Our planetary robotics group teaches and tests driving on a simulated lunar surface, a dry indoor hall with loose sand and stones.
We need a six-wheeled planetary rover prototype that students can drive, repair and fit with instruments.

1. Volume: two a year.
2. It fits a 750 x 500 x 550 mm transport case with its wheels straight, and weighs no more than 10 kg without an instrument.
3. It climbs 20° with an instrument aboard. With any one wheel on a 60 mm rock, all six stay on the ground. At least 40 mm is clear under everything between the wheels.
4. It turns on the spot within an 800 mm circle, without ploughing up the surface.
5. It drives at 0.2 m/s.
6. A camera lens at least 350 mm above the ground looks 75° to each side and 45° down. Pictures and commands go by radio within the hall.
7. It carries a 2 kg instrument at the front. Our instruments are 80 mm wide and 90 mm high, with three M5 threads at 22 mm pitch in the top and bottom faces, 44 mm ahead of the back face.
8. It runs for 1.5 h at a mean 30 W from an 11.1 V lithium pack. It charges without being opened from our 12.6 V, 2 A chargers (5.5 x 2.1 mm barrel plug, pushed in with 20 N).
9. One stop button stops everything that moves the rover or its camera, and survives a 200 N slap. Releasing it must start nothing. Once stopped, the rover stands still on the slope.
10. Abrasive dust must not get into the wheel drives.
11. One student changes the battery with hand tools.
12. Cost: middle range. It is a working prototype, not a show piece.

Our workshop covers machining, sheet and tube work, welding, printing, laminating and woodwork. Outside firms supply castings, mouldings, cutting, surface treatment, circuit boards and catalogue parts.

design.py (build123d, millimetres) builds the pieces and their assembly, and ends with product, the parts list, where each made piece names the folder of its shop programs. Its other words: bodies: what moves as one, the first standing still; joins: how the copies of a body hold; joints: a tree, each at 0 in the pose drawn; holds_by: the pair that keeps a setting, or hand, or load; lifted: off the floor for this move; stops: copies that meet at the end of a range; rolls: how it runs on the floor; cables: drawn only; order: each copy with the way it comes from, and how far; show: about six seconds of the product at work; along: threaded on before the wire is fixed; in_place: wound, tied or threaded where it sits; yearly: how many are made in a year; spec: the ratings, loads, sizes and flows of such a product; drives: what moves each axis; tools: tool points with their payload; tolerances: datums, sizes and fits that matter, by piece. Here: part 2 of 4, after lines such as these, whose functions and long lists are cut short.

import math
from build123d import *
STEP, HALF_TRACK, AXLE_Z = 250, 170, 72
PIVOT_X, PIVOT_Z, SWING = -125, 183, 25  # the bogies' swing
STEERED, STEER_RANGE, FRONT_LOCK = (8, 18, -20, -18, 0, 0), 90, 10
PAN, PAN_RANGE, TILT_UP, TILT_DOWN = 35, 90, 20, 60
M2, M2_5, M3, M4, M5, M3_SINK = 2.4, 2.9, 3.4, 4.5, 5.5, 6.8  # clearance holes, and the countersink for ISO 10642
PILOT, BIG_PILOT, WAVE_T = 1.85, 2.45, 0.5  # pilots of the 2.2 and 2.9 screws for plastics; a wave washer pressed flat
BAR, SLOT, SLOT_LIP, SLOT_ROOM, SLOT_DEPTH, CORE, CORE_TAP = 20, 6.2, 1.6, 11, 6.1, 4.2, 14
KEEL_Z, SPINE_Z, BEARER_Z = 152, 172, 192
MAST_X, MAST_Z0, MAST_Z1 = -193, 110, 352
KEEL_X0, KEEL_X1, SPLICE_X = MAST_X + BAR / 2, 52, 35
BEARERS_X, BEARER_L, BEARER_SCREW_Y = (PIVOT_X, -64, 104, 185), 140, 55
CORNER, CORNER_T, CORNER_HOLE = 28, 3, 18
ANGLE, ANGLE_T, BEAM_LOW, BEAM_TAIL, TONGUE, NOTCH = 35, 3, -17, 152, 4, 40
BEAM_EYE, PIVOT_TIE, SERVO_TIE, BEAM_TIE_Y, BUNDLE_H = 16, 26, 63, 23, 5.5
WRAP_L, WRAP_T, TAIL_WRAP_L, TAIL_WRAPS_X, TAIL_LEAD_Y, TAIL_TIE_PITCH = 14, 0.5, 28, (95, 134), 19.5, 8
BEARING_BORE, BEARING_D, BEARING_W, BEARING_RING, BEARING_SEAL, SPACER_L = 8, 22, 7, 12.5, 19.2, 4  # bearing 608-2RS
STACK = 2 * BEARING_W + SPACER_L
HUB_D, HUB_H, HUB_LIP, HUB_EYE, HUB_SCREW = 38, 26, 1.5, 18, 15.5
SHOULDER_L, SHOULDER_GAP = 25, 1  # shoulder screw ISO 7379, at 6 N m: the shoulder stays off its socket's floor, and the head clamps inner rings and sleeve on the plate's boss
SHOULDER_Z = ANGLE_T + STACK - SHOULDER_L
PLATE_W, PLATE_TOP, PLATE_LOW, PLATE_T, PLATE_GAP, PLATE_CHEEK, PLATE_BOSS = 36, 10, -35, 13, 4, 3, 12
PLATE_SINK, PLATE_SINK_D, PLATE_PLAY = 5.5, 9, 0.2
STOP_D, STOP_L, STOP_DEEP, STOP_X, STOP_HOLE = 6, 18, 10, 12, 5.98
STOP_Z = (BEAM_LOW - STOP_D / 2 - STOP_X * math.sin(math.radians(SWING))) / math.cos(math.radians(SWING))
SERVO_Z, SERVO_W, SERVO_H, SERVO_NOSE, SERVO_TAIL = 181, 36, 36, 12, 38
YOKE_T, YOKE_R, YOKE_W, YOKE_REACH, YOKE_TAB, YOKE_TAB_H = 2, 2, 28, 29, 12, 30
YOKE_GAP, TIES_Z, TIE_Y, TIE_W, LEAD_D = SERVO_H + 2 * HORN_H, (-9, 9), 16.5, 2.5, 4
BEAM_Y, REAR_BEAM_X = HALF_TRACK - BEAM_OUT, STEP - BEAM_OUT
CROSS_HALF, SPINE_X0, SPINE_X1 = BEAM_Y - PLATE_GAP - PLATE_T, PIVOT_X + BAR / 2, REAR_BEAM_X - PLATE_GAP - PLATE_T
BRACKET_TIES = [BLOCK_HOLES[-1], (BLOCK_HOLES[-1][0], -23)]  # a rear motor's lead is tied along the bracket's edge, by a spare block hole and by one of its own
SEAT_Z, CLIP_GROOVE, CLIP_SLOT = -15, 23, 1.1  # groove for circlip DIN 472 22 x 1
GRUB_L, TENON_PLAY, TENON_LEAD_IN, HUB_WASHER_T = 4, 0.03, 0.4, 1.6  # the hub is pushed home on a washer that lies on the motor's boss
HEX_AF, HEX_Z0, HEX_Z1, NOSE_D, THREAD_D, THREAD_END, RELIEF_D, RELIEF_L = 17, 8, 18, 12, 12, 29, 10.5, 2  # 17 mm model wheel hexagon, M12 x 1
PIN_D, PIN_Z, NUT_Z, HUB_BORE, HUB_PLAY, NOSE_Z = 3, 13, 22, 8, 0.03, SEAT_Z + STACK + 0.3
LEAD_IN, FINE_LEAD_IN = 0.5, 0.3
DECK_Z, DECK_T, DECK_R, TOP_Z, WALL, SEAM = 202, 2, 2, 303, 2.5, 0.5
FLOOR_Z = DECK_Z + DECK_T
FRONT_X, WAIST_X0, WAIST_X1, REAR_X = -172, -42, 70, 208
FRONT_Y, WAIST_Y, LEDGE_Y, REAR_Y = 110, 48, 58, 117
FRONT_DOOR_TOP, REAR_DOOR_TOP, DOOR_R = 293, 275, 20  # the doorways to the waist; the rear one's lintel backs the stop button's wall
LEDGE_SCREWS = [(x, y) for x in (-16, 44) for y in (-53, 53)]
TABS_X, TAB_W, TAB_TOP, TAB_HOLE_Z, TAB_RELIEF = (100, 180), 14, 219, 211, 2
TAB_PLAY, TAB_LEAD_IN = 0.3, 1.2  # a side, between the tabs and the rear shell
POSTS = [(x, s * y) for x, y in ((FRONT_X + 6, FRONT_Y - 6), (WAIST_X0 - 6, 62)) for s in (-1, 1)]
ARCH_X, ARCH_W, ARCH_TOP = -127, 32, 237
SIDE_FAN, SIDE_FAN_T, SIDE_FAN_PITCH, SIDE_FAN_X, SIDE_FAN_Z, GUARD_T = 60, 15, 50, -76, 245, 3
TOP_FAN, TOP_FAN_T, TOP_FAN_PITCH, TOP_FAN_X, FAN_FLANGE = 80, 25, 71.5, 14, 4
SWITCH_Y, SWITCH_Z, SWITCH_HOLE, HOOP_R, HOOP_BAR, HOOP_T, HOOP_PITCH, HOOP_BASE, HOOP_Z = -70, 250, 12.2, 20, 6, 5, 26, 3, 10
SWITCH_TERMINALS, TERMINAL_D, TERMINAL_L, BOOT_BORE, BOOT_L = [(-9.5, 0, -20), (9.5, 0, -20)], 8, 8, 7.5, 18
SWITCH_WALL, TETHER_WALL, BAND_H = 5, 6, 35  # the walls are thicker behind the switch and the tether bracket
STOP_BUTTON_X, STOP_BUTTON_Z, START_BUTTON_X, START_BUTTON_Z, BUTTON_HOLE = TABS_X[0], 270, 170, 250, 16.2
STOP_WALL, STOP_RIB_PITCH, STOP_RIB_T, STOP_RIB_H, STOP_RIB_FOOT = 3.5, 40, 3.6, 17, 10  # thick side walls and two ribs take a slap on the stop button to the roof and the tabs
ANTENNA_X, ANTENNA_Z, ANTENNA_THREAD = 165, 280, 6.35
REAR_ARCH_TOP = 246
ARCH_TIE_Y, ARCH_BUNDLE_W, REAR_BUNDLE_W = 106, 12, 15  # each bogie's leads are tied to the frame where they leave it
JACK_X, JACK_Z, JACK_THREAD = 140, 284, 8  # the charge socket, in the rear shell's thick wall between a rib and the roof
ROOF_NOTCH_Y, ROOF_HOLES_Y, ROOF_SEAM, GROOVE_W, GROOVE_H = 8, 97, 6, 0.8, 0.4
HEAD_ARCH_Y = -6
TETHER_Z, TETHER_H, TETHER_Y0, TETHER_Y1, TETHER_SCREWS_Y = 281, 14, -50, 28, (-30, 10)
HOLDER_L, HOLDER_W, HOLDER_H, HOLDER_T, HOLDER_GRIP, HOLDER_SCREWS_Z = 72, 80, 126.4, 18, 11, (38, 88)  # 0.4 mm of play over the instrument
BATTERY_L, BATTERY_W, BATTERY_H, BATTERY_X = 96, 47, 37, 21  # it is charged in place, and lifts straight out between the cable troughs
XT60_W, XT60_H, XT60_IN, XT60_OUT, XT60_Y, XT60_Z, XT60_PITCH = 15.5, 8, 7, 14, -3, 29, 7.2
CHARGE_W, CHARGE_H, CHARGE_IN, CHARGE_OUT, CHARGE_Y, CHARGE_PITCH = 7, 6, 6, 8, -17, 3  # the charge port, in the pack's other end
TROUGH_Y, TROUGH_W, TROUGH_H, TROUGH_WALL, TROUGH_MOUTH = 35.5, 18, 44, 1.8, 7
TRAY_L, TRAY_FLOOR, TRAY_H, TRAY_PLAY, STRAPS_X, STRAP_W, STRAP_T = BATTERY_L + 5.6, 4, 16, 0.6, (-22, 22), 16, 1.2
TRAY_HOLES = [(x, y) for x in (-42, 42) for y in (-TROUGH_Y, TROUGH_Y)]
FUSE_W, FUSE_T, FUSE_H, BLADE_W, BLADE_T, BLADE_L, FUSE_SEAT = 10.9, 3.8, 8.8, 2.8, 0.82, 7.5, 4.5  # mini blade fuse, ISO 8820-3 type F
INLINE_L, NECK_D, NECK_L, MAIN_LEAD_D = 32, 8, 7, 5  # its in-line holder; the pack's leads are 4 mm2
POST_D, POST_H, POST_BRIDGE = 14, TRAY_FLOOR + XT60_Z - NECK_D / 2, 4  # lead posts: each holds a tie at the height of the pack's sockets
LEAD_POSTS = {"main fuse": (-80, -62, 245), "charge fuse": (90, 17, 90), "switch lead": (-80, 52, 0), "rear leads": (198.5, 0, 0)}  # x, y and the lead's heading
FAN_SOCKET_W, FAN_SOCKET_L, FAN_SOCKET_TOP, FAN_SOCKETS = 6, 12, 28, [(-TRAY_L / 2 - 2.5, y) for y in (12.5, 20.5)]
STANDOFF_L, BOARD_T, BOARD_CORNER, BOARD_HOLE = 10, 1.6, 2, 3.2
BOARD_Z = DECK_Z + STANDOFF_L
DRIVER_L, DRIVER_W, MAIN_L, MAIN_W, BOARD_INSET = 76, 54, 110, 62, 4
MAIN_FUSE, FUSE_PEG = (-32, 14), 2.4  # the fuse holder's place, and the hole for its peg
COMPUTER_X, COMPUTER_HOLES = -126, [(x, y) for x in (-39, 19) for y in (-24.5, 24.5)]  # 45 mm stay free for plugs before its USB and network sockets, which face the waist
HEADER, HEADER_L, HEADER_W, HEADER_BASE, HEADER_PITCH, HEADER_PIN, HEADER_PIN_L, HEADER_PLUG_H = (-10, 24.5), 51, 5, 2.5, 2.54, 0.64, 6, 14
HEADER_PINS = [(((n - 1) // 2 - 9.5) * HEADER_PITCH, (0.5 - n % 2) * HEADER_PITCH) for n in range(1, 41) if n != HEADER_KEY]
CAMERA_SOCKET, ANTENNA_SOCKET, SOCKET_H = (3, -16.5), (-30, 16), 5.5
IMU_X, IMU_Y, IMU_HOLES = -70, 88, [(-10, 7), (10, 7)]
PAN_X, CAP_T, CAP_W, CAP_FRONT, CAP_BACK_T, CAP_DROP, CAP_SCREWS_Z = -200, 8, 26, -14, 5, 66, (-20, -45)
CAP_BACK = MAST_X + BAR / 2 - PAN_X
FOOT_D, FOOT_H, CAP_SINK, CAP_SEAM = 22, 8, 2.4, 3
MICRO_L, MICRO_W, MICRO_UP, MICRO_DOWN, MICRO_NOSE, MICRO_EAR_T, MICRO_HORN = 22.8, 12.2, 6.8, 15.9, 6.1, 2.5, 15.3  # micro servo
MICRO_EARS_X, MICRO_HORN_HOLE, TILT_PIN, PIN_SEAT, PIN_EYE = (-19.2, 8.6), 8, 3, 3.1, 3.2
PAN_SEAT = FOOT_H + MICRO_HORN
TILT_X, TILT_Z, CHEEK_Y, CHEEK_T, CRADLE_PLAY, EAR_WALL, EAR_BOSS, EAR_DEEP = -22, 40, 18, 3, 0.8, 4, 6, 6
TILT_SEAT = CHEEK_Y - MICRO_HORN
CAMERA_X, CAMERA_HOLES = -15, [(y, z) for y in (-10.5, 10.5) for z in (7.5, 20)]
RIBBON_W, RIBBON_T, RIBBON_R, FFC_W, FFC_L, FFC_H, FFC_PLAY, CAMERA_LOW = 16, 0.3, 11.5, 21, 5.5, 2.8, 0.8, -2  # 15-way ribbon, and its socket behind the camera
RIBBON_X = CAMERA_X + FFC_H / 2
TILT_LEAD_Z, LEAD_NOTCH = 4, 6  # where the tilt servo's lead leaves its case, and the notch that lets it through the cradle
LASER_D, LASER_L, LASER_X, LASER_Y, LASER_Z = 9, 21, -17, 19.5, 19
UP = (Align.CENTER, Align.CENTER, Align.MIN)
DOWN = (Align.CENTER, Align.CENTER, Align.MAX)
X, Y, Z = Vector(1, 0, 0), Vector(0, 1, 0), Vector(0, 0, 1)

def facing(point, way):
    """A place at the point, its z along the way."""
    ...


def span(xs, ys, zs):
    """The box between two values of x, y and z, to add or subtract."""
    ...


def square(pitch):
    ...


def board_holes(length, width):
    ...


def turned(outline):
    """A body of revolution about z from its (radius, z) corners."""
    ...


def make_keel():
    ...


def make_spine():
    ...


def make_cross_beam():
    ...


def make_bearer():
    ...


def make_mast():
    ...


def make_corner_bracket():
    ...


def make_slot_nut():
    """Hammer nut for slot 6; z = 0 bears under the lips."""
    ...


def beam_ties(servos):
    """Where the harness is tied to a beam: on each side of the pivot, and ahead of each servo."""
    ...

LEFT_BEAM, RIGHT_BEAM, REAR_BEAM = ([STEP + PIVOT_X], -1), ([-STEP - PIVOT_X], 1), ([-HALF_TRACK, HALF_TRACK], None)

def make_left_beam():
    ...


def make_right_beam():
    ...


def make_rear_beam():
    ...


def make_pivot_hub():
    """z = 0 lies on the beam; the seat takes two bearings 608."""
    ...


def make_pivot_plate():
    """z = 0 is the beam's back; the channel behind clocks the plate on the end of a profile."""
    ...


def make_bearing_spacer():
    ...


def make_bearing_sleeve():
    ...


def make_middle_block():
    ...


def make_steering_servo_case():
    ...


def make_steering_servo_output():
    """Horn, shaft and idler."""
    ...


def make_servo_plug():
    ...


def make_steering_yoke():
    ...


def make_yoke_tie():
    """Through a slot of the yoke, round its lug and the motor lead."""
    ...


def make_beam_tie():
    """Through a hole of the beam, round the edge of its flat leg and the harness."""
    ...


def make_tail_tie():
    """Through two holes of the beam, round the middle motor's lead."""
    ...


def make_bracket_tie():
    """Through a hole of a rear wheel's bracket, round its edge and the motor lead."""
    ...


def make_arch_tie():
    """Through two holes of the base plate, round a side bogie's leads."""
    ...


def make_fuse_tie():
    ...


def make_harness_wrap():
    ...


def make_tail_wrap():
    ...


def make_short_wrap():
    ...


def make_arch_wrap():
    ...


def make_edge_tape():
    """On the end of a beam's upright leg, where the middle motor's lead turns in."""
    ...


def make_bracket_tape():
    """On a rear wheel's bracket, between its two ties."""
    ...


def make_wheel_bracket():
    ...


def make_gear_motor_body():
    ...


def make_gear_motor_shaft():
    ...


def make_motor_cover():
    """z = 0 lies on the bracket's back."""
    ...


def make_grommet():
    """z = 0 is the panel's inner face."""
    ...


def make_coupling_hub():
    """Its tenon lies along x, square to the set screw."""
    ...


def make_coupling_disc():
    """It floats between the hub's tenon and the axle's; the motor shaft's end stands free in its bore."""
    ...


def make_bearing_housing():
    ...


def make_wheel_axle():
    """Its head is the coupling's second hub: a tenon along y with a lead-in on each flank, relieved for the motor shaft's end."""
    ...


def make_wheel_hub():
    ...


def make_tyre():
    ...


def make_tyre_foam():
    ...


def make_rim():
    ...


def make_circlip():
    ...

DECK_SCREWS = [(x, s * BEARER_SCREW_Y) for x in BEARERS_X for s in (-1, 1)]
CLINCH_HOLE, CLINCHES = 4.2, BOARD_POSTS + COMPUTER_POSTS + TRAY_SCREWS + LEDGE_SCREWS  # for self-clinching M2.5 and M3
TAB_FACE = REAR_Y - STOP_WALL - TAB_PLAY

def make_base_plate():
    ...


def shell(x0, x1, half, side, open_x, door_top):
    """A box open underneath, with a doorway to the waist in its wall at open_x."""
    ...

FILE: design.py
def lengthwise(part):
    """A shell turned a quarter, its long side along x as it lies on the printer's bed."""
    with BuildPart() as laid:
        add(part, rotation=(0, 0, 90))
    return laid.part


def make_front_shell():
    box = shell(FRONT_X, WAIST_X0, FRONT_Y, WALL, WAIST_X0, FRONT_DOOR_TOP)
    with BuildPart() as front:
        add(box)
        add(span((FRONT_X + WALL, FRONT_X + SWITCH_WALL), (WALL - FRONT_Y, SWITCH_Y + 40), (SWITCH_Z - 30, TOP_Z - WALL)))
        with Locations(*[(x, y, FLOOR_Z) for x, y in POSTS]):
            Cylinder(4.5, TOP_Z - WALL - FLOOR_Z, align=UP)
            Cylinder(2, 8, align=UP, mode=Mode.SUBTRACT)
        with BuildSketch(Plane.XZ), Locations((ARCH_X, FLOOR_Z)):  # an arch on each side for the bogie's harness
            SlotOverall(2 * (ARCH_TOP - FLOOR_Z), ARCH_W, rotation=90)
        extrude(amount=FRONT_Y, both=True, mode=Mode.SUBTRACT)
        with BuildSketch(Plane.XZ.offset(FRONT_Y)):
            with Locations((SIDE_FAN_X, SIDE_FAN_Z)):
                Circle(SIDE_FAN / 2 - 1.5)
                with Locations(*square(SIDE_FAN_PITCH)):
                    Circle(M4 / 2)
            with Locations((-154, FLOOR_Z)):  # slits for plugs
                Rectangle(12, 10)
            with Locations((SIDE_FAN_X + 2, FLOOR_Z)):
                Rectangle(36, 8)
        extrude(amount=-WALL, mode=Mode.SUBTRACT)
        with BuildSketch(Plane.YZ.offset(FRONT_X)), Locations((HEAD_ARCH_Y, FLOOR_Z)):  # an arch behind the mast, so that the shell lifts off over the head's leads
            SlotOverall(2 * (ARCH_TOP - FLOOR_Z), ARCH_W, rotation=90)
        extrude(amount=WALL, mode=Mode.SUBTRACT)
        with BuildSketch(Plane.XY.offset(TOP_Z)):  # notch for an instrument's lead
            with Locations((FRONT_X, ROOF_NOTCH_Y)):
                SlotOverall(48, 22)
        extrude(amount=-10, mode=Mode.SUBTRACT)
        with Locations(*[(FRONT_X + 6, s * ROOF_HOLES_Y, TOP_Z) for s in (-1, 1)]):
            Hole(1.5, WALL)
        with Locations(facing((FRONT_X, SWITCH_Y, SWITCH_Z), -X)):
            Hole(SWITCH_HOLE / 2, SWITCH_WALL)
    return lengthwise(front.part)


def make_rear_shell():
    box, inner = shell(WAIST_X1, REAR_X, REAR_Y, STOP_WALL, WAIST_X1, REAR_DOOR_TOP), REAR_Y - STOP_WALL
    with BuildPart() as rear:
        add(box)
        add(span((REAR_X - TETHER_WALL, REAR_X - WALL), (-inner, inner), (TOP_Z - BAND_H, TOP_Z - WALL)))
        ribs_x = (STOP_BUTTON_X - STOP_RIB_PITCH / 2, STOP_BUTTON_X + STOP_RIB_PITCH / 2)
        with BuildSketch(*[Plane.YZ.offset(x) for x in ribs_x]):  # the ribs are lower where they pass the power board
            Polygon((inner, FLOOR_Z), (inner, TOP_Z - WALL), (REAR_Y - STOP_RIB_H, TOP_Z - WALL), (REAR_Y - STOP_RIB_H, STOP_BUTTON_Z - 28),
                    (REAR_Y - STOP_RIB_FOOT, TAB_TOP), (REAR_Y - STOP_RIB_FOOT, FLOOR_Z), align=None)
        extrude(amount=STOP_RIB_T / 2, both=True)
        with BuildSketch(*[Plane((x, 0, 0), s * Y, s * X) for x in TABS_X for s in (-1, 1)]):  # a lead-in over each tab
            Polygon((inner, FLOOR_Z), (inner + TAB_LEAD_IN, FLOOR_Z), (inner, FLOOR_Z + 2.5 * TAB_LEAD_IN), align=None)
        extrude(amount=TAB_W / 2 + 2, both=True, mode=Mode.SUBTRACT)
        with Locations(*[facing((x, 0, TAB_HOLE_Z), Y) for x in TABS_X]):
            Hole(M3 / 2)
        for x, z, d in ((STOP_BUTTON_X, STOP_BUTTON_Z, BUTTON_HOLE), (START_BUTTON_X, START_BUTTON_Z, BUTTON_HOLE), (ANTENNA_X, ANTENNA_Z, ANTENNA_THREAD + 0.35),
                        (JACK_X, JACK_Z, JACK_THREAD + 0.3)):
            with Locations(facing((x, REAR_Y, z), Y)):
                Hole(d / 2, STOP_WALL)
        add(span((WAIST_X1 + 4, WAIST_X1 + 20), (-REAR_Y, -inner), (FLOOR_Z, FLOOR_Z + 4)), mode=Mode.SUBTRACT)  # slit for a flat lead
        add(span((REAR_X - ROOF_SEAM - GROOVE_W, REAR_X - ROOF_SEAM), (-REAR_Y, REAR_Y), (TOP_Z - GROOVE_H, TOP_Z)), mode=Mode.SUBTRACT)  # seam
        with BuildSketch(Plane.YZ.offset(REAR_X)):
            with Locations((0, FLOOR_Z)):  # an arch, so that the shell lifts off over the rear harness
                SlotOverall(2 * (REAR_ARCH_TOP - FLOOR_Z), ARCH_W, rotation=90)
            with Locations(*[(y, TETHER_Z) for y in TETHER_SCREWS_Y]):
                Circle(M3 / 2)
            with Locations((-50, TOP_Z)):  # notch for a service lead
                SlotOverall(16, 12, rotation=90)
        extrude(amount=-TETHER_WALL, mode=Mode.SUBTRACT)
    return lengthwise(rear.part)


def make_middle_cover():
    with BuildPart() as cover:
        with BuildSketch(Plane.YZ.offset(WAIST_X0 + SEAM)) as section:
            half = [(WAIST_Y - WALL, TOP_Z - WALL), (WAIST_Y - WALL, FLOOR_Z), (LEDGE_Y, FLOOR_Z), (LEDGE_Y, FLOOR_Z + WALL), (WAIST_Y, FLOOR_Z + WALL), (WAIST_Y, TOP_Z)]
            Polygon(*half, *[(-y, z) for y, z in half[::-1]], align=None)
            chamfer(section.vertices().group_by(Axis.Y)[-1], 1)
        extrude(amount=WAIST_X1 - WAIST_X0 - 2 * SEAM, dir=X)
        with Locations((TOP_FAN_X, 0, TOP_Z)):
            Hole(TOP_FAN / 2 - 2, WALL)
            with Locations(*square(TOP_FAN_PITCH)):
                Hole(M4 / 2, WALL)
        with Locations(*[(x, y, FLOOR_Z + WALL) for x, y in LEDGE_SCREWS]):
            Hole(M3 / 2, WALL)
        with BuildSketch(Plane.XZ), Locations(*[(x, FLOOR_Z + 8) for x, y in LEDGE_SCREWS if y > 0]):  # a slot above each screw
            SlotOverall(10, 6, rotation=90)
        extrude(amount=WAIST_Y, both=True, mode=Mode.SUBTRACT)
    return cover.part


def fan_frame(side, depth, pitch, flange, hub):
    """z = 0 is the outlet face, where four swept struts hold the motor."""
    bore = side / 2 - 1.8
    with BuildPart() as frame:
        with BuildSketch(Plane.XY, Plane.XY.offset(depth - flange)):
            RectangleRounded(side, side, 4)
        extrude(amount=flange)
        Cylinder(side / 2 - 0.2, depth, align=UP)
        Hole(bore)
        with Locations(*square(pitch)):
            Hole(2.15)
        with BuildSketch():
            Circle(hub / 2)
            with PolarLocations(0, 4):
                SlotArc(RadiusArc((hub / 2 - 1.5, 0), (bore * 0.42, -bore * 0.9), side / 2, mode=Mode.PRIVATE), 3.4)
        extrude(amount=2.5)
    return frame.part


def fan_rotor(side, depth, hub):
    low, high, tip = 2.9, depth - 0.5, side / 2 - 2.8
    with BuildPart() as blade:
        for r, lean in ((hub / 2 - 2, 50), (tip + 2, 32)):
            with BuildSketch(Plane((r, 0, (low + high) / 2), (0, math.cos(math.radians(lean)), math.sin(math.radians(lean))), X)):
                Rectangle((high - low - 2) / math.sin(math.radians(lean)) * 0.8, 1)
        loft()
        Cylinder(tip, depth, align=UP, mode=Mode.INTERSECT)
    with BuildPart() as rotor:
        with Locations((0, 0, low)):
            Cylinder(hub / 2, high - low, align=UP)
        with PolarLocations(0, 7):
            add(blade.part)
    return rotor.part


def make_side_fan_frame():
    return fan_frame(SIDE_FAN, SIDE_FAN_T, SIDE_FAN_PITCH, SIDE_FAN_T / 2, 29)


def make_side_fan_rotor():
    return fan_rotor(SIDE_FAN, SIDE_FAN_T, 29)


def make_top_fan_frame():
    return fan_frame(TOP_FAN, TOP_FAN_T, TOP_FAN_PITCH, FAN_FLANGE, 35)


def make_top_fan_rotor():
    return fan_rotor(TOP_FAN, TOP_FAN_T, 35)


def make_fan_guard():
    with BuildPart() as guard:
        with BuildSketch():
            RectangleRounded(SIDE_FAN, SIDE_FAN, 4)
            for r in (28, 21, 14):
                Circle(r, mode=Mode.SUBTRACT)
                Circle(r - 4.5)
            Circle(7, mode=Mode.SUBTRACT)
            for angle in (45, -45):
                Rectangle(SIDE_FAN - 2, 2, rotation=angle)
            with PolarLocations(25.5, 4):
                Rectangle(6, 2)
            with Locations(*square(SIDE_FAN_PITCH)):
                Circle(M4 / 2, mode=Mode.SUBTRACT)
        extrude(amount=GUARD_T)
    return guard.part


def hoop_side():
    with BuildSketch() as side:
        with Locations((0, HOOP_Z)):
            Circle(HOOP_R)
            Rectangle(2 * HOOP_R, HOOP_Z, align=(Align.CENTER, Align.MAX))
        Rectangle(3 * HOOP_R, HOOP_R, align=(Align.CENTER, Align.MAX), mode=Mode.SUBTRACT)
    with BuildSketch() as window:
        with Locations((0, HOOP_Z)):
            Circle(HOOP_R - HOOP_BAR)
        with Locations((0, HOOP_BASE)):
            Rectangle(2 * HOOP_R, HOOP_R, align=(Align.CENTER, Align.MAX), mode=Mode.SUBTRACT)
        fillet(window.vertices().group_by(Axis.Y)[0], 7)
    return side.sketch - window.sketch


def make_switch_guard():
    """z = 0 lies on the front wall; the lever swings along x between the two hoops."""
    side, gap = hoop_side(), (HOOP_PITCH - HOOP_T) / 2
    with BuildPart() as guard:
        with BuildSketch(Plane.XZ):
            add(side)
        extrude(amount=gap + HOOP_T, both=True)
        add(span((-HOOP_R, HOOP_R), (-gap, gap), (HOOP_BASE, 2 * HOOP_R)), mode=Mode.SUBTRACT)
        Hole(SWITCH_HOLE / 2)
    return guard.part


def make_main_switch():
    """z = 0 seats behind the wall."""
    with BuildPart() as switch:
        Box(32, 19, 20, align=DOWN)
        Cylinder(6, 12, align=UP)
        with Locations(Location((0, 0, 9), (0, -10, 0))):
            Cone(2, 2.7, 17, align=UP)
            with Locations((0, 0, 17)):
                Sphere(2.8)
        with Locations(*SWITCH_TERMINALS):  # screw terminals for ring lugs
            Cylinder(TERMINAL_D / 2, TERMINAL_L, align=DOWN)
    return switch.part


def make_terminal_boot():
    """Threaded on the lead and stretched over a terminal, down to the switch's back at z = 0."""
    bore, lead, end = BOOT_BORE / 2, MAIN_LEAD_D / 2, -TERMINAL_L - 1
    return turned([(bore, 0), (bore + 1.5, 0), (bore + 1.5, end), (lead + 1, -BOOT_L), (lead, -BOOT_L), (bore, end)])


def make_stop_button():
    """z = 0 seats on the wall; the contacts pass through the hole."""
    with BuildPart() as button:
        Cylinder(10, 5, align=UP)
        Cylinder(6.5, 14, align=UP)
        with Locations((0, 0, 13)):
            Cylinder(15, 12, align=UP)
        fillet(button.edges().group_by(Axis.Z)[-1], 6)
        Cylinder(8, 12, align=DOWN)
        Cylinder(7, 26, align=DOWN)
        with Locations((0, 0, -26)), GridLocations(8, 6, 2, 2):
            Box(0.5, 2.8, 6, align=DOWN)
    return button.part


def make_start_button():
    """z = 0 seats on the wall."""
    with BuildPart() as button:
        Cylinder(9, 2, align=UP)
        chamfer(button.edges().group_by(Axis.Z)[-1], 0.8)
        Cylinder(6, 2.3, align=UP)
        Cylinder(8, 15, align=DOWN)
        Cylinder(7, 26, align=DOWN)
        with Locations((-4, 0, -26), (4, 0, -26)):
            Box(0.5, 2.8, 7, align=DOWN)
    return button.part


def make_charge_socket():
    """For a barrel plug 5.5 x 2.1; z = 0 seats on the wall."""
    with BuildPart() as jack:
        Cylinder(5, 2, align=UP)
        Cylinder(JACK_THREAD / 2, 8, align=DOWN)
        Cylinder(3.25, 13, align=DOWN)
        with Locations((0, 0, 2)):
            Hole(2.8, 10)
        with Locations((0, 0, -8)):
            Cylinder(1, 9, align=UP)
    return jack.part


def make_fan_socket():
    """z = 0 is its mouth."""
    with BuildPart() as socket:
        Box(FAN_SOCKET_W - 0.2, FAN_SOCKET_W - 0.2, FAN_SOCKET_L, align=DOWN)
        Box(FAN_SOCKET_W - 1.6, FAN_SOCKET_W - 1.6, FAN_SOCKET_L / 2, align=DOWN, mode=Mode.SUBTRACT)
    return socket.part


def make_fan_plug():
    with BuildPart() as plug:
        Box(FAN_SOCKET_W - 1.57, FAN_SOCKET_W - 1.57, FAN_SOCKET_L / 2, align=DOWN)  # held by friction
        Box(FAN_SOCKET_W, FAN_SOCKET_W, 8, align=UP)
    return plug.part


def make_antenna_base():
    """z = 0 seats on the wall; y is up."""
    with BuildPart() as base:
        Cylinder(ANTENNA_THREAD / 2, 9, align=DOWN)
        Cylinder(5, 12, align=UP)
        with Locations((0, 18, 13)):
            Box(14, 50, 10)
        fillet(base.edges().filter_by(Axis.Y), 3)
        with Locations((0, 29, 13)):
            Cylinder(2.5, 11)  # hinge pin
    return base.part


def make_antenna_rod():
    with BuildPart() as rod:
        for y, width, depth in ((43, 12, 9), (185, 11, 6)):
            with BuildSketch(Plane.XZ.offset(-y)), Locations((0, 13)):
                RectangleRounded(width, depth, 2.5)
        loft()
    return rod.part


def make_tether_bracket():
    """x = 0 lies on the rear wall."""
    with BuildPart() as bracket:
        with BuildSketch(Plane.XY.offset(-TETHER_H / 2)) as plan:
            Polygon((0, TETHER_Y0), (48, TETHER_Y0), (48, TETHER_Y0 + 10), (24, TETHER_Y0 + 10), (24, TETHER_Y1), (0, TETHER_Y1), align=None)
            fillet(plan.vertices().filter_by(lambda v: v.X > 1), 3)
        extrude(amount=TETHER_H)
        add(span((0, 17), (TETHER_Y0 + 14, TETHER_Y1 - 7), (TETHER_H / 2 - 2.4, TETHER_H / 2)), mode=Mode.SUBTRACT)  # a sunk top inside a raised rim
        with Locations(facing((32, TETHER_Y0, -1), -Y)):
            Hole(3.5, 10)
        with Locations(*[facing((0, y, 0), -X) for y in TETHER_SCREWS_Y]):
            Hole(BIG_PILOT / 2, 14)
    return bracket.part


def make_front_holder():
    """x = 0 lies on the mast; the mouth takes an instrument 90 mm high."""
    with BuildPart() as holder:
        add(span((-HOLDER_L, 0), (-HOLDER_W / 2, HOLDER_W / 2), (0, HOLDER_H)))
        add(span((-HOLDER_L, -HOLDER_T), (-HOLDER_W / 2, HOLDER_W / 2), (HOLDER_T, HOLDER_H - HOLDER_T)), mode=Mode.SUBTRACT)
        fillet(holder.edges().filter_by(Axis.Y), 1)
        with Locations((10 - HOLDER_L, 0, 0)), GridLocations(0, 22, 1, 3):
            Hole(M5 / 2)
        with Locations(*[facing((-HOLDER_T, 0, z), -X) for z in HOLDER_SCREWS_Z]):
            CounterBoreHole(M4 / 2, 5, HOLDER_T - HOLDER_GRIP, HOLDER_T)
    return holder.part


def make_battery():
    with BuildPart() as battery:
        Box(BATTERY_L, BATTERY_W, BATTERY_H, align=UP)
        fillet(battery.edges().filter_by(Axis.X), 2)
        with Locations((-BATTERY_L / 2, XT60_Y, XT60_Z)):  # XT60 socket
            Box(2 * XT60_IN, XT60_W, XT60_H, mode=Mode.SUBTRACT)
        with Locations((BATTERY_L / 2, CHARGE_Y, XT60_Z)):  # charge port
            Box(2 * CHARGE_IN, CHARGE_W, CHARGE_H, mode=Mode.SUBTRACT)
    return battery.part


def make_battery_plug():
    """XT60, held by its sprung pins; x = 0 is the pack's end."""
    with BuildPart() as plug:
        with Locations(((XT60_IN - XT60_OUT) / 2, 0, 0)):
            Box(XT60_IN + XT60_OUT, XT60_W + 0.03, XT60_H + 0.03)
    return plug.part


def make_charge_plug():
    """x = 0 is the pack's end."""
    with BuildPart() as plug:
        with Locations(((CHARGE_OUT - CHARGE_IN) / 2, 0, 0)):
            Box(CHARGE_IN + CHARGE_OUT, CHARGE_W + 0.03, CHARGE_H + 0.03)  # held by friction
    return plug.part


def make_fuse_holder():
    """Moulded on its two leads, which run along x."""
    with BuildPart() as holder:
        Cylinder(NECK_D / 2, INLINE_L, rotation=(0, 90, 0))
        with Locations((0, 0, -NECK_D / 2)):
            Box(INLINE_L - 2 * NECK_L, 10, 12, align=UP)
        with Locations((0, 0, FUSE_SEAT)):
            Box(FUSE_W + 0.3, FUSE_T + 0.3, FUSE_H, align=UP, mode=Mode.SUBTRACT)
            with GridLocations(FUSE_W - BLADE_W, 0, 2, 1):
                Box(BLADE_W - 0.02, BLADE_T - 0.02, BLADE_L + 0.2, align=DOWN, mode=Mode.SUBTRACT)  # sprung contacts
    return holder.part


def make_blade_fuse():
    """z = 0 seats in the holder."""
    with BuildPart() as fuse:
        Box(FUSE_W, FUSE_T, FUSE_H, align=UP)
        with GridLocations(FUSE_W - BLADE_W, 0, 2, 1):
            Box(BLADE_W, BLADE_T, BLADE_L, align=DOWN)
    return fuse.part


def make_lead_post():
    """The lead lies along x on its top; the tie passes through a tunnel and up two grooves."""
    slot = (-TIE_W / 2 - 0.5, TIE_W / 2 + 0.5)
    with BuildPart() as post:
        Cylinder(POST_D / 2, POST_H, align=UP)
        chamfer(post.edges().filter_by(GeomType.CIRCLE), LEAD_IN)
        add(span(slot, (-POST_D, POST_D), (POST_H - POST_BRIDGE - 2, POST_H - POST_BRIDGE)), mode=Mode.SUBTRACT)
        for s in (-1, 1):
            add(span(slot, (s * NECK_D / 2, s * POST_D), (POST_H - POST_BRIDGE, POST_H)), mode=Mode.SUBTRACT)
        Cylinder(BIG_PILOT / 2, 13, align=UP, mode=Mode.SUBTRACT)
    return post.part


def make_battery_tray():
    """A cable trough on each side keeps the harness off the pack and away from the top fan; it also carries the fans' sockets."""
    inner, lip = TROUGH_Y - TROUGH_W / 2, (TROUGH_W - TROUGH_MOUTH) / 2 - TROUGH_WALL
    half = [(TROUGH_W / 2 - TROUGH_WALL, TRAY_FLOOR), (TROUGH_W / 2 - TROUGH_WALL, TROUGH_H - TROUGH_WALL - lip), (TROUGH_MOUTH / 2, TROUGH_H - TROUGH_WALL), (TROUGH_MOUTH / 2, TROUGH_H)]
    with BuildPart() as tray:
        Box(TRAY_L, 2 * inner, TRAY_H, align=UP)
        with Locations((0, 0, TRAY_FLOOR)):
            Box(BATTERY_L + TRAY_PLAY, 2 * inner, TRAY_H, align=UP, mode=Mode.SUBTRACT)
        for s in (-1, 1):  # lips beside the pack
            add(span((-TRAY_L / 2, TRAY_L / 2), (s * (BATTERY_W + TRAY_PLAY) / 2, s * inner), (0, TRAY_H / 2)))
        with BuildSketch(Plane.YZ), Locations((-TROUGH_Y, 0), (TROUGH_Y, 0)):
            Rectangle(TROUGH_W, TROUGH_H, align=(Align.CENTER, Align.MIN))
            Polygon(*half, *[(-y, z) for y, z in half[::-1]], align=None, mode=Mode.SUBTRACT)
        extrude(amount=TRAY_L / 2, both=True)
        with Locations(*TRAY_HOLES):
            Hole(M3 / 2)
        for x in STRAPS_X:  # the straps pass under the floor
            xs = (x - STRAP_W / 2 - 0.5, x + STRAP_W / 2 + 0.5)
            add(span(xs, (-inner, inner), (0, STRAP_T + 0.2)), mode=Mode.SUBTRACT)
            for s in (-1, 1):
                add(span(xs, (s * BATTERY_W / 2, s * inner), (0, TRAY_H)), mode=Mode.SUBTRACT)
        with Locations(*FAN_SOCKETS):  # a pocket for each fan's socket, with a slot for its lead
            Box(FAN_SOCKET_W + 4, FAN_SOCKET_W + 4, FAN_SOCKET_TOP, align=UP)
        with Locations(*[(x, y, FAN_SOCKET_TOP) for x, y in FAN_SOCKETS]):
            Box(FAN_SOCKET_W, FAN_SOCKET_W, FAN_SOCKET_L, align=DOWN, mode=Mode.SUBTRACT)
            with Locations((-2, 0, 0)):
                Box(FAN_SOCKET_W + 1, 3, FAN_SOCKET_TOP - 2, align=DOWN, mode=Mode.SUBTRACT)
    return tray.part


def make_battery_strap():
    low, high = STRAP_T + 0.2, TRAY_FLOOR + BATTERY_H
    with BuildPart() as strap:
        with BuildSketch(Plane.YZ), Locations((0, (low + high) / 2)):
            RectangleRounded(BATTERY_W + 2 * STRAP_T, high - low + 2 * STRAP_T, 2)
            Rectangle(BATTERY_W, high - low, mode=Mode.SUBTRACT)
        extrude(amount=STRAP_W / 2, both=True)
    return strap.part


def board(length, width):
    with BuildPart() as bare:
        with BuildSketch():
            RectangleRounded(length, width, BOARD_CORNER)
            with Locations(*board_holes(length, width)):
                Circle(BOARD_HOLE / 2, mode=Mode.SUBTRACT)
        extrude(amount=BOARD_T)
    return bare.part


def make_driver_board():
    return board(DRIVER_L, DRIVER_W)


def make_power_board():
    bare = board(MAIN_L, MAIN_W)
    with BuildPart() as power:
        add(bare)
        with Locations(MAIN_FUSE):
            Hole(FUSE_PEG / 2)
    return power.part


def make_controller_board():
    return board(MAIN_L, MAIN_W)


def make_computer():
    with BuildPart() as computer:
        with BuildSketch():
            RectangleRounded(85, 56, 3)
            with Locations(*COMPUTER_HOLES):
                Circle(1.4, mode=Mode.SUBTRACT)
        extrude(amount=BOARD_T)
        for x, y, size in ((*HEADER, (HEADER_L, HEADER_W, HEADER_BASE)), (35, 19, (17, 13, 16)), (35, 1, (17, 13, 16)), (33, -18, (21, 16, 13.5)), (-13, 4, (15, 15, 8)), (*CAMERA_SOCKET, (4, 22, SOCKET_H)), (-31, -25, (8, 6, 3)), (-30, 6, (12, 12, 2))):
            with Locations((x, y, BOARD_T)):  # pin header, USB, network, processor's sink, camera socket, supply socket, radio module
                Box(*size, align=UP)
        with Locations((*ANTENNA_SOCKET, BOARD_T)):  # the radio's U.FL socket, with the antenna's plug on it
            Cylinder(1.5, 2.5, align=UP)
        with Locations((*HEADER, BOARD_T + HEADER_BASE)), Locations(*HEADER_PINS):
            Box(HEADER_PIN, HEADER_PIN, HEADER_PIN_L, align=UP)
    return computer.part


def make_computer_plug():
    """One housing for the leads of supply, controller and inertial sensor; z = 0 seats on the pin header."""
    with BuildPart() as plug:
        Box(HEADER_L, HEADER_W, HEADER_PLUG_H, align=UP)
        with Locations(*HEADER_PINS):
            Box(HEADER_PIN - 0.02, HEADER_PIN - 0.02, HEADER_PIN_L + 1, align=UP, mode=Mode.SUBTRACT)  # sprung contacts
    return plug.part


def make_inertial_sensor():
    with BuildPart() as sensor:
        with BuildSketch():
            RectangleRounded(26, 20, 2)
            with Locations(*IMU_HOLES):
                Circle(1.4, mode=Mode.SUBTRACT)
        extrude(amount=BOARD_T)
        for y, size in ((2, (5, 4, 1.1)), (-6.5, (12, 5, SOCKET_H))):
            with Locations((0, y, BOARD_T)):  # chip, keyed socket
                Box(*size, align=UP)
    return sensor.part


# ================================================================ head
def make_mast_cap():
    back = CAP_BACK + CAP_BACK_T
    with BuildPart() as cap:
        with BuildSketch(Plane.XZ):
            Polygon((CAP_FRONT, -CAP_SEAM), (CAP_FRONT, -CAP_SEAM - 1), (CAP_BACK, -CAP_DROP), (back, -CAP_DROP), (back, -CAP_SEAM), align=None)
        extrude(amount=CAP_W / 2, both=True)
        chamfer(cap.edges().group_by(Axis.Z)[-1], 0.6)  # seam under the top plate
        add(span((CAP_FRONT, back), (-CAP_W / 2, CAP_W / 2), (-CAP_SEAM, 0)))
        chamfer(cap.edges().group_by(Axis.Z)[-1], 0.8)
        add(span((CAP_FRONT, CAP_BACK), (-BAR / 2 - 0.2, BAR / 2 + 0.2), (-CAP_DROP, -CAP_T)), mode=Mode.SUBTRACT)
        with Locations(*[facing((back, 0, z), X) for z in CAP_SCREWS_Z]):
            Hole(M4 / 2, CAP_BACK_T)
        with Locations(*[facing((s * MICRO_HORN_HOLE, 0, -CAP_T), -Z) for s in (-1, 1)]):
            CounterBoreHole(M2 / 2, 2.2, CAP_SINK, CAP_T)
    return cap.part


def make_pan_foot():
    with BuildPart() as foot:
        Cylinder(FOOT_D / 2, FOOT_H + 2, align=UP)
        with Locations((0, 0, FOOT_H)):
            Box(FOOT_D, 7, 2, align=UP, mode=Mode.SUBTRACT)  # the horn lies in this groove
        with Locations((-MICRO_HORN_HOLE, 0), (MICRO_HORN_HOLE, 0)):
            Hole(M2 / 2)
    return foot.part


MICRO_MID = MICRO_NOSE - MICRO_L / 2


def make_micro_servo_case():
    """z = 0 is the ears' underside."""
    with BuildPart() as case:
        with Locations((MICRO_MID, 0, -MICRO_DOWN)):
            Box(MICRO_L, MICRO_W, MICRO_UP + MICRO_DOWN, align=UP)
        fillet(case.edges().filter_by(Axis.Z), 0.6)
        with BuildSketch():
            with Locations((MICRO_MID, 0)):
                RectangleRounded(32.3, MICRO_W, 1)
            with Locations(*[(x, 0) for x in MICRO_EARS_X]):
                Circle(1.15, mode=Mode.SUBTRACT)
        extrude(amount=MICRO_EAR_T)
        with Locations((0, 0, MICRO_UP)):
            Cylinder(5.8, 4, align=UP)
            with Locations((-6.6, 0, 0)):
                Cylinder(2.8, 4, align=UP)
        with Locations((0, 0, MICRO_UP + 4)):
            Hole(2.45, 4)
    return case.part


def make_micro_servo_output():
    """The spline with a two-armed metal horn on it."""
    with BuildPart() as output:
        with Locations((0, 0, MICRO_HORN)):
            Cylinder(2.4, MICRO_HORN - MICRO_UP - 0.1, align=DOWN)
            Cylinder(3.25, 4, align=DOWN)
        with BuildSketch(Plane.XY.offset(MICRO_HORN)):
            SlotOverall(21, 6.5, rotation=90)
            with Locations((0, -MICRO_HORN_HOLE), (0, MICRO_HORN_HOLE)):
                Circle(1, mode=Mode.SUBTRACT)
        extrude(amount=-2.5)
    return output.part


def make_pan_frame():
    top, out = PAN_SEAT + EAR_WALL, CHEEK_Y + CHEEK_T
    with BuildPart() as frame:
        with BuildSketch(*[Plane.XZ.offset(s * (CHEEK_Y + CHEEK_T / 2)) for s in (-1, 1)]):
            Polygon((-13, 15), (10, PAN_SEAT), (10, top + 2), (TILT_X + 11, TILT_Z + 3.5), (TILT_X - 11, TILT_Z + 3.5), (TILT_X - 11, TILT_Z - 4), align=None)
            Polygon((-14, top + 1), (3, top + 1), (-10, TILT_Z - 4), align=None, mode=Mode.SUBTRACT)
        extrude(amount=CHEEK_T / 2, both=True)
        add(span((-13, 10), (-out, out), (PAN_SEAT, top)))
        add(span((-9.5, 9.5), (-13, 24), (15, top)))  # the servo lies across, its tail to the right
        add(span((-6.6, 6.6), (-11.3, 22), (15, PAN_SEAT)), mode=Mode.SUBTRACT)
        with Locations(*[(0, -x, PAN_SEAT) for x in MICRO_EARS_X]):
            Cylinder(EAR_BOSS / 2, EAR_DEEP, align=UP)
            Cylinder(PILOT / 2, EAR_DEEP, align=UP, mode=Mode.SUBTRACT)
        with Locations((0, -MICRO_MID, top)):
            Box(MICRO_W + 0.5, MICRO_L + 0.5, 10, mode=Mode.SUBTRACT)
        with Locations(facing((TILT_X, -out, TILT_Z), -Y)):
            Hole(PIN_SEAT / 2, CHEEK_T)
        with Locations(*[facing((TILT_X + s * MICRO_HORN_HOLE, out, TILT_Z), Y) for s in (-1, 1)]):
            Hole(M2 / 2, CHEEK_T)
    return frame.part

def make_camera_cradle():
    near, face, plate = CRADLE_PLAY - CHEEK_Y, CAMERA_X + 2, 5.2
    with BuildPart() as cradle:
        with BuildSketch(Plane.XZ.offset(-TILT_SEAT)):  # the wall that the servo's ears lie on
            Circle(12)
            Rectangle(24, 23, align=(Align.CENTER, Align.MIN))
            with Locations((8.5, 0)):
                Rectangle(10, 60, align=(Align.MIN, Align.CENTER), mode=Mode.SUBTRACT)
        extrude(amount=EAR_WALL)
        with Locations(*[facing((0, TILT_SEAT, -x), -Y) for x in MICRO_EARS_X]):
            Cylinder(EAR_BOSS / 2, EAR_DEEP, align=UP)
            Cylinder(PILOT / 2, EAR_DEEP, align=UP, mode=Mode.SUBTRACT)
        with Locations((0, TILT_SEAT, -MICRO_MID)):
            Box(MICRO_W + 0.5, 3 * EAR_DEEP, MICRO_L + 0.5, mode=Mode.SUBTRACT)
        with Locations((MICRO_W / 2, TILT_SEAT, TILT_LEAD_Z + 1)):  # an open notch, which the servo's lead passes on the way in
            Box(MICRO_W, 3 * EAR_DEEP, LEAD_NOTCH, mode=Mode.SUBTRACT)
        with BuildSketch(Plane.XZ.offset(-near)):  # the wall that turns on the pin
            Circle(5)
            Polygon((face, -3), (0, -5), (4, 3), (-6, 22), (face, 22), align=None)
            Circle(PIN_EYE / 2, mode=Mode.SUBTRACT)
        extrude(amount=-3)
        add(span((face, face + plate), (near, 14), (-3, 23)))
        room = FFC_W / 2 + FFC_PLAY  # a pocket for the ribbon's socket, open below to its latch
        add(span((face, CAMERA_X + FFC_H + FFC_PLAY), (-room, room), (-12, CAMERA_LOW + FFC_L + FFC_PLAY)), mode=Mode.SUBTRACT)
        with Locations(*[facing((face, y, z), -X) for y, z in CAMERA_HOLES]):
            Cylinder(2.5, 2, align=UP)
            Cylinder(PILOT / 2, 2 * plate, mode=Mode.SUBTRACT)
        with BuildSketch(Plane.YZ.offset(face)), Locations((LASER_Y, LASER_Z)):
            RectangleRounded(LASER_D + 4.4, LASER_D + 4.4, 1.5)
        extrude(amount=6.5)
        with Locations(facing((face, LASER_Y, LASER_Z), -X)):
            Hole(LASER_D / 2 + 0.15, LASER_L)
    return cradle.part


def make_camera_board():
    with BuildPart() as camera:
        with BuildSketch(Plane.YZ.offset(CAMERA_X)):
            with Locations((0, CAMERA_LOW + 12)):
                RectangleRounded(25, 24, 2)
            with Locations(*CAMERA_HOLES):
                Circle(1.15, mode=Mode.SUBTRACT)
        extrude(amount=-1)
        add(span((CAMERA_X, CAMERA_X + FFC_H), (-FFC_W / 2, FFC_W / 2), (CAMERA_LOW, CAMERA_LOW + FFC_L)))
    return camera.part


def make_camera_ribbon():
    """The ribbon's first quarter turn, from its socket round the tilt axis; the rest of it is one of the cables."""
    with BuildPart() as ribbon:
        with BuildSketch(Plane.XZ), Locations((RIBBON_X + RIBBON_R, CAMERA_LOW)):
            Circle(RIBBON_R + RIBBON_T / 2)
            Circle(RIBBON_R - RIBBON_T / 2, mode=Mode.SUBTRACT)
            Rectangle(2 * RIBBON_R, 2 * RIBBON_R, align=(Align.MAX, Align.MAX), mode=Mode.INTERSECT)
        extrude(amount=RIBBON_W / 2, both=True)
    return ribbon.part


def make_camera_lens():
    with BuildPart() as lens:
        add(span((CAMERA_X - 4, CAMERA_X - 1), (-4.25, 4.25), (3.5, 12)))
        add(span((CAMERA_X - 2.5, CAMERA_X - 1), (-4, 4), (12, 20)))
        add(span((CAMERA_X - 1.3, CAMERA_X - 1), (-12, 12), (13, 14.5)))
        for s in (-1, 1):  # a connector at each edge
            add(span((CAMERA_X - 3.5, CAMERA_X - 1), (s * 9.5, s * 12.5), (10.2, 17.3)))
        with Locations(facing((CAMERA_X - 4, 0, 7.75), -X)):
            Cylinder(3.6, 2.5, align=UP)
    return lens.part


def make_line_laser():
    with BuildPart() as laser:
        Cylinder(LASER_D / 2, LASER_L, align=DOWN)
        Hole(2.5, 1)
    return laser.part


# ================================================================ standard parts
HEADS = {"cap": {2: (3.8, 2, 1.5), 2.5: (4.5, 2.5, 2), 3: (5.5, 3, 2.5), 4: (7, 4, 3), 5: (8.5, 5, 4)}, "button": {3: (5.7, 1.65, 2), 4: (7.6, 2.2, 2.5)}, "pan": {2.2: (4.2, 1.8, 1.2), 2.9: (5.5, 2.4, 1.6)}}


def socketed(body, top, across, deep):
    with BuildPart() as screw:
        add(body)
        with BuildSketch(Plane.XY.offset(top)):
            RegularPolygon(across / 2, 6, major_radius=False)
        extrude(amount=-deep, mode=Mode.SUBTRACT)
    return screw.part


def make_screw(head, d, length):
    across, high, key = HEADS[head][d]
    r, h = d / 2, across / 2
    tip = [(0, -length), (0.1 * d, -length), (r, 0.8 * d - length)] if head == "pan" else [(0, -length), (0.38 * d, -length), (r, 0.12 * d - length)]
    crown = [(h, 0.9 * high), (h - 0.1 * high, high)] if head == "cap" else [(h, 0.2 * high), (0.85 * h, 0.6 * high), (0.5 * h, high)]
    return socketed(turned([*tip, (r, 0), (h, 0), *crown, (0, high)]), high, key, 0.55 * high)


def make_countersunk_screw():
    return socketed(turned([(0, -8), (1.2, -8), (1.5, -7.7), (1.5, -1.86), (3.36, 0), (0, 0)]), 0, 2, 1.3)


def make_set_screw():
    return socketed(turned([(0, -GRUB_L), (1.55, -GRUB_L), (2, 0.5 - GRUB_L), (2, 0), (0, 0)]), 0, 2, 1.5)


def make_shoulder_screw():
    top = SHOULDER_L + 5.5
    return socketed(turned([(0, -11), (2.4, -11), (3, -10.4), (3, -2.6), (2.3, -2.6), (2.3, 0), (3.75, 0), (3.99, 0.25), (3.99, SHOULDER_L), (6.5, SHOULDER_L), (6.5, top - 0.5), (6, top), (0, top)]), top, 4, 3.3)


def make_nut(d, across, high, collar=0):
    with BuildPart() as nut:
        with BuildSketch():
            RegularPolygon(across / 2, 6, major_radius=False)
        extrude(amount=high)
        if collar:
            Cylinder(0.47 * across, high + collar, align=UP)
        Hole(d / 2)
    return nut.part


def make_wheel_nut():
    nut, cone = make_nut(THREAD_D, HEX_AF, 6), turned([(0, 0), (10, 0), (10, 3), (7.6, 6), (0, 6)])
    with BuildPart() as wheel_nut:
        add(nut)
        add(cone, mode=Mode.INTERSECT)
    return wheel_nut.part


def make_ring(bore, outside, z0, z1):
    return turned([(bore / 2, z0), (outside / 2, z0), (outside / 2, z1), (bore / 2, z1)])


def make_bearing_inner_ring():
    r, race, c = BEARING_BORE / 2, BEARING_RING / 2, 0.3
    return turned([(r + c, 0), (race, 0), (race, BEARING_W), (r + c, BEARING_W), (r, BEARING_W - c), (r, c)])


def make_bearing_outer_ring():
    """With its two seals, which lie below the rings' faces."""
    r, seal, lip, c = BEARING_D / 2, BEARING_SEAL / 2, BEARING_RING / 2 + 0.1, 0.3
    face = [(r, c), (r - c, 0), (seal, 0), (seal, c), (lip, c)]
    return turned(face + [(x, BEARING_W - z) for x, z in face[::-1]])


def make_clinch_nut():
    return turned([(1.5, -0.9), (2.1, -0.9), (2.1, 0), (3.15, 0), (3.15, 1.5), (1.5, 1.5)])


def make_pin(d, length):
    return turned([(0, 0), (0.4 * d, 0), (d / 2, 0.1 * d), (d / 2, length - 0.1 * d), (0.4 * d, length), (0, length)])


# ================================================================ places
STATIONS = ["front left", "front right", "rear left", "rear right", "middle left", "middle right"]
STATION_XY = [(x * STEP, y * HALF_TRACK) for x in (-1, 1, 0) for y in (-1, 1)]
SPIN = [60, 0, 180, 0, 0, 0]
WHEELS = [Pos(x, y, AXLE_Z) * Rot(0, 0, turn + (180 if y > 0 else 0)) * Rot(90, 0, 0) for (x, y), turn in zip(STATION_XY, STEERED)]
SERVOS = [Pos(x, y, SERVO_Z) * Rot(0, 0, turn) for (x, y), turn in zip(STATION_XY, (0, 0, 90, -90))]
HORNS = [place * Rot(0, 0, turn) for place, turn in zip(SERVOS, STEERED)]
BEAM_SIDE = [1, -1, 1, -1]  # the side of each servo that lies on its beam
YOKES = [place * Rot(0 if side > 0 else 180, 0, 0) for place, side in zip(HORNS, BEAM_SIDE)]
BOGIES = ["left bogie", "right bogie", "rear bogie"]
BOGIE_OF = [0, 1, 2, 2, 0, 1]
BEAMS = [Location((PIVOT_X, -BEAM_Y, PIVOT_Z), 180), Location((PIVOT_X, BEAM_Y, PIVOT_Z)), Location((REAR_BEAM_X, 0, PIVOT_Z), -90)]
PIVOTS = [place * Location(Plane((0, 0, 0), -X, Y)) for place in BEAMS]
TIES = [(b, x) for b, (servos, tail) in enumerate((LEFT_BEAM, RIGHT_BEAM, REAR_BEAM)) for x in beam_ties(servos)]
TIE_SEATS = [BEAMS[b] * Location(Plane((x, (BEAM_TIE_Y + 0.5 + ANGLE) / 2, BEAM_LOW + ANGLE_T), -Z, X)) for b, x in TIES]
TAILS = [(BEAMS[0], LEFT_BEAM[1]), (BEAMS[1], RIGHT_BEAM[1])]
TAIL_SEATS = [place * Location(Plane((tail * x, TAIL_LEAD_Y, BEAM_LOW + ANGLE_T + WRAP_T + LEAD_D / 2), -Z, X)) for place, tail in TAILS for x in TAIL_WRAPS_X]
BEARING_STACKS = [place * Pos(0, 0, SEAT_Z) for place in WHEELS] + [place * Pos(0, 0, ANGLE_T) for place in PIVOTS]
BEARINGS = [place * Pos(0, 0, z) for place in BEARING_STACKS for z in (0, BEARING_W + SPACER_L)]
CORNERS = [Location(Plane((KEEL_X0, 0, KEEL_Z + s * BAR / 2), X, -s * Y)) for s in (1, -1)] + [Location(Plane((SPINE_X0, s * BAR / 2, SPINE_Z), X, s * Z)) for s in (1, -1)]
CORNER_SEATS = [place * Location(seat) for place in CORNERS for seat in (Plane((CORNER_HOLE, 0, 0), X, Y), Plane((0, CORNER_HOLE, 0), Y, X))]
DECK_SEATS = [Location((x, y, DECK_Z), 90) for x, y in DECK_SCREWS]
HOLDER = Pos(MAST_X - BAR / 2, 0, MAST_Z0)
HOLDER_SEATS = [HOLDER * Location(Plane((0, 0, z), Z, -X)) for z in HOLDER_SCREWS_Z]
CAP = Pos(PAN_X, 0, MAST_Z1 + CAP_T)
CAP_SEATS = [CAP * Location(Plane((CAP_BACK, 0, z), Z, X)) for z in CAP_SCREWS_Z]
BOLTS = [(x, FLOOR_Z, KEEL_Z) for x in BEARERS_X[:2]] + [(x, FLOOR_Z, SPINE_Z) for x in BEARERS_X[2:]] + [(SPLICE_X, SPINE_Z + BAR / 2 + 1, KEEL_Z)]
SIDE_FAN_AT = Location(Plane((SIDE_FAN_X, -FRONT_Y, SIDE_FAN_Z), X, -Y))
TOP_FAN_AT = Location(Plane((TOP_FAN_X, 0, TOP_Z - WALL), X, -Z))
SWITCH_AT = Location(Plane((FRONT_X, SWITCH_Y, SWITCH_Z), Z, -X))
STOP_BUTTON_AT = Location(Plane((STOP_BUTTON_X, REAR_Y, STOP_BUTTON_Z), -X, Y))
START_BUTTON_AT = Location(Plane((START_BUTTON_X, REAR_Y, START_BUTTON_Z), -X, Y))
ANTENNA_AT = Location(Plane((ANTENNA_X, REAR_Y, ANTENNA_Z), -X, Y))
TRAY = Pos(BATTERY_X, 0, FLOOR_Z)
JACK_AT, FAN_SOCKETS_AT = Location(Plane((JACK_X, REAR_Y, JACK_Z), -X, Y)), [TRAY * Pos(x, y, FAN_SOCKET_TOP) for x, y in FAN_SOCKETS]
BATTERY_PLUG, CHARGE_PLUG = (TRAY * Pos(s * BATTERY_L / 2, y, TRAY_FLOOR + XT60_Z) for s, y in ((-1, XT60_Y), (1, CHARGE_Y)))
POSTS_AT = {name: Location((x, y, FLOOR_Z), heading) for name, (x, y, heading) in LEAD_POSTS.items()}
POST_TOPS = {name: place * Location(Plane((0, 0, POST_H), -Z, X)) for name, place in POSTS_AT.items()}
FUSES_AT = {name: POSTS_AT[name] * Pos((NECK_L - INLINE_L) / 2, 0, POST_H + NECK_D / 2) for name in ("main fuse", "charge fuse")}
ARCH_SEATS = [Location(Plane((ARCH_X, s * ARCH_TIE_Y, FLOOR_Z + WRAP_T + LEAD_D / 2), -Z, s * Y)) for s in (-1, 1)]
REAR_ARCH_SEAT = POST_TOPS["rear leads"] * Pos(-WRAP_T - LEAD_D / 2, 0, 0)
YOKE_LEAD = (-YOKE_REACH - YOKE_T - WRAP_T - LEAD_D / 2, YOKE_W / 2 + 6.5)
BRACKET_EDGES = [place * Location(Plane((0, 0, 0), -hand * X, -hand * Z)) for place, hand in zip(WHEELS[2:4], (-1, 1))]  # the lead's edge lies toward -x
BRACKET_SEATS = [place * Pos(0, 0, -hand * z) for place, hand in zip(BRACKET_EDGES, (-1, 1)) for x, z in BRACKET_TIES]
IMU = Pos(IMU_X, IMU_Y, BOARD_Z)
TAB_SEATS = [facing((x, s * TAB_FACE, TAB_HOLE_Z), s * Y) for s in (-1, 1) for x in TABS_X]
PAN_AT = CAP * Rot(0, 0, PAN)
TILT_AT = PAN_AT * Pos(TILT_X, 0, TILT_Z)
PAN_SERVO, TILT_SERVO = PAN_AT * Location(Plane((0, 0, PAN_SEAT), -Y, -Z)), TILT_AT * Location(Plane((0, TILT_SEAT, 0), -Z, Y))

if __name__ == "__main__":
    tyre, foam, rim, wheel_nut, hub, axle = make_tyre(), make_tyre_foam(), make_rim(), make_wheel_nut(), make_wheel_hub(), make_wheel_axle()
    bracket, housing, cover, motor, shaft = make_wheel_bracket(), make_bearing_housing(), make_motor_cover(), make_gear_motor_body(), make_gear_motor_shaft()
    inner_ring, outer_ring = make_bearing_inner_ring(), make_bearing_outer_ring()
    spacer, circlip, set_screw, motor_screw, shoulder_screw = make_bearing_spacer(), make_circlip(), make_set_screw(), make_countersunk_screw(), make_shoulder_screw()
    servo, servo_output, servo_plug, yoke, block = make_steering_servo_case(), make_steering_servo_output(), make_servo_plug(), make_steering_yoke(), make_middle_block()
    pivot_hub, pivot_plate, bearer, corner, slot_nut = make_pivot_hub(), make_pivot_plate(), make_bearer(), make_corner_bracket(), make_slot_nut()
    micro, micro_output, driver, strap, clinch_nut = make_micro_servo_case(), make_micro_servo_output(), make_driver_board(), make_battery_strap(), make_clinch_nut()
    cap = {size: make_screw("cap", *size) for size in ((2, 5), (2, 16), (2.5, 6), (2.5, 12), (3, 25), (4, 12), (5, 20), (5, 50), (5, 70))}
    button = {size: make_screw("button", *size) for size in ((3, 8), (4, 8), (4, 10), (4, 12), (4, 16), (4, 25))}
    tapping = {size: make_screw("pan", *size) for size in ((2.2, 8), (2.9, 13))}
    nut3, nut4, lock_nut4, lock_nut, washer = make_nut(3, 5.5, 2.4), make_nut(4, 7, 3.2), make_nut(4, 7, 3.2, 1.8), make_nut(5, 8, 4.7, 1.5), make_ring(5.3, 15, 0, 1)
    standoff, small_standoff, insert = make_ring(3, CLINCH_HOLE, 0, STANDOFF_L), make_ring(2.5, CLINCH_HOLE, 0, STANDOFF_L), make_ring(3, 4, -6, 0)
    drive_pin, stop_pin, wave_washer, yoke_tie, beam_tie = make_pin(PIN_D, 16), make_pin(STOP_D, STOP_L), make_ring(4.3, 9, 0, WAVE_T), make_yoke_tie(), make_beam_tie()
    sleeve, coupling_hub, coupling_disc, grommet, fan_socket, fan_plug = make_bearing_sleeve(), make_coupling_hub(), make_coupling_disc(), make_grommet(), make_fan_socket(), make_fan_plug()
    harness_wrap, tail_wrap, tail_tie, edge_tape, button_nut = make_harness_wrap(), make_tail_wrap(), make_tail_tie(), make_edge_tape(), make_nut(16, 19, 4)
    short_wrap, bracket_tie, bracket_tape, arch_wrap, arch_tie = make_short_wrap(), make_bracket_tie(), make_bracket_tape(), make_arch_wrap(), make_arch_tie()
    lead_post, fuse_holder, fuse_tie, boot, coupling_washer = make_lead_post(), make_fuse_holder(), make_fuse_tie(), make_terminal_boot(), make_ring(6.4, 12, 0, HUB_WASHER_T)
    assembly = Compound(children=[
        Pos(0, 0, KEEL_Z) * make_keel(),  # Keel-1
        Pos(0, 0, SPINE_Z) * make_spine(),  # Spine-1
        Location((PIVOT_X, 0, SPINE_Z), 90) * make_cross_beam(),  # Cross beam-1
        Pos(MAST_X, 0, 0) * Rot(0, -90, 0) * make_mast(),  # Mast-1
        *[Location((x, 0, BEARER_Z), 90) * bearer for x in BEARERS_X],  # Bearer
        *[place * corner for place in CORNERS],  # Corner bracket
        *[seat * Pos(0, 0, -SLOT_LIP) * slot_nut for seat in CORNER_SEATS + DECK_SEATS + HOLDER_SEATS + CAP_SEATS],  # Slot nut
        *[seat * Pos(0, 0, CORNER_T) * button[4, 8] for seat in CORNER_SEATS],  # Corner screw
        Pos(0, 0, 0) * make_base_plate(),  # Base plate-1
        *[seat * Pos(0, 0, DECK_T) * wave_washer for seat in DECK_SEATS],  # Wave washer
        *[seat * Pos(0, 0, DECK_T + WAVE_T) * button[4, 8] for seat in DECK_SEATS],  # Plate screw
        *[Pos(x, 0, top) * cap[5, 70] for x, top, low in BOLTS[:2]],  # Long frame bolt
        *[Pos(x, 0, top) * cap[5, 50] for x, top, low in BOLTS[2:]],  # Frame bolt
        *[facing((x, 0, low - BAR / 2), -Z) * washer for x, top, low in BOLTS],  # Frame washer
        Pos(SPLICE_X, 0, SPINE_Z + BAR / 2) * washer,  # Frame washer-6
        *[facing((x, 0, low - BAR / 2 - 1), -Z) * lock_nut for x, top, low in BOLTS],  # Frame nut
        *[place * pivot_plate for place in PIVOTS],  # Pivot plate
        *[place * Pos(0, SPINE_Z - PIVOT_Z, -PLATE_GAP - PLATE_SINK) * cap[5, 20] for place in PIVOTS],  # Pivot plate screw
        *[place * Pos(s * STOP_X, STOP_Z, -PLATE_GAP - STOP_DEEP) * stop_pin for place in PIVOTS for s in (-1, 1)],  # Stop pin
        *[place * Pos(0, 0, SHOULDER_Z) * shoulder_screw for place in PIVOTS],  # Pivot axle
        BEAMS[0] * make_left_beam(),  # Left beam-1
        BEAMS[1] * make_right_beam(),  # Right beam-1
        BEAMS[2] * make_rear_beam(),  # Rear beam-1
        *[place * Pos(0, 0, ANGLE_T) * pivot_hub for place in PIVOTS],  # Pivot hub
        *[place * Pos(s * HUB_SCREW, 0, ANGLE_T + STACK + HUB_LIP) * cap[3, 25] for place in PIVOTS for s in (-1, 1)],  # Hub screw
        *[place * facing((s * HUB_SCREW, 0, 0), -Z) * nut3 for place in PIVOTS for s in (-1, 1)],  # Hub nut
        *[place * inner_ring for place in BEARINGS],  # Bearing inner ring
        *[place * outer_ring for place in BEARINGS],  # Bearing outer ring
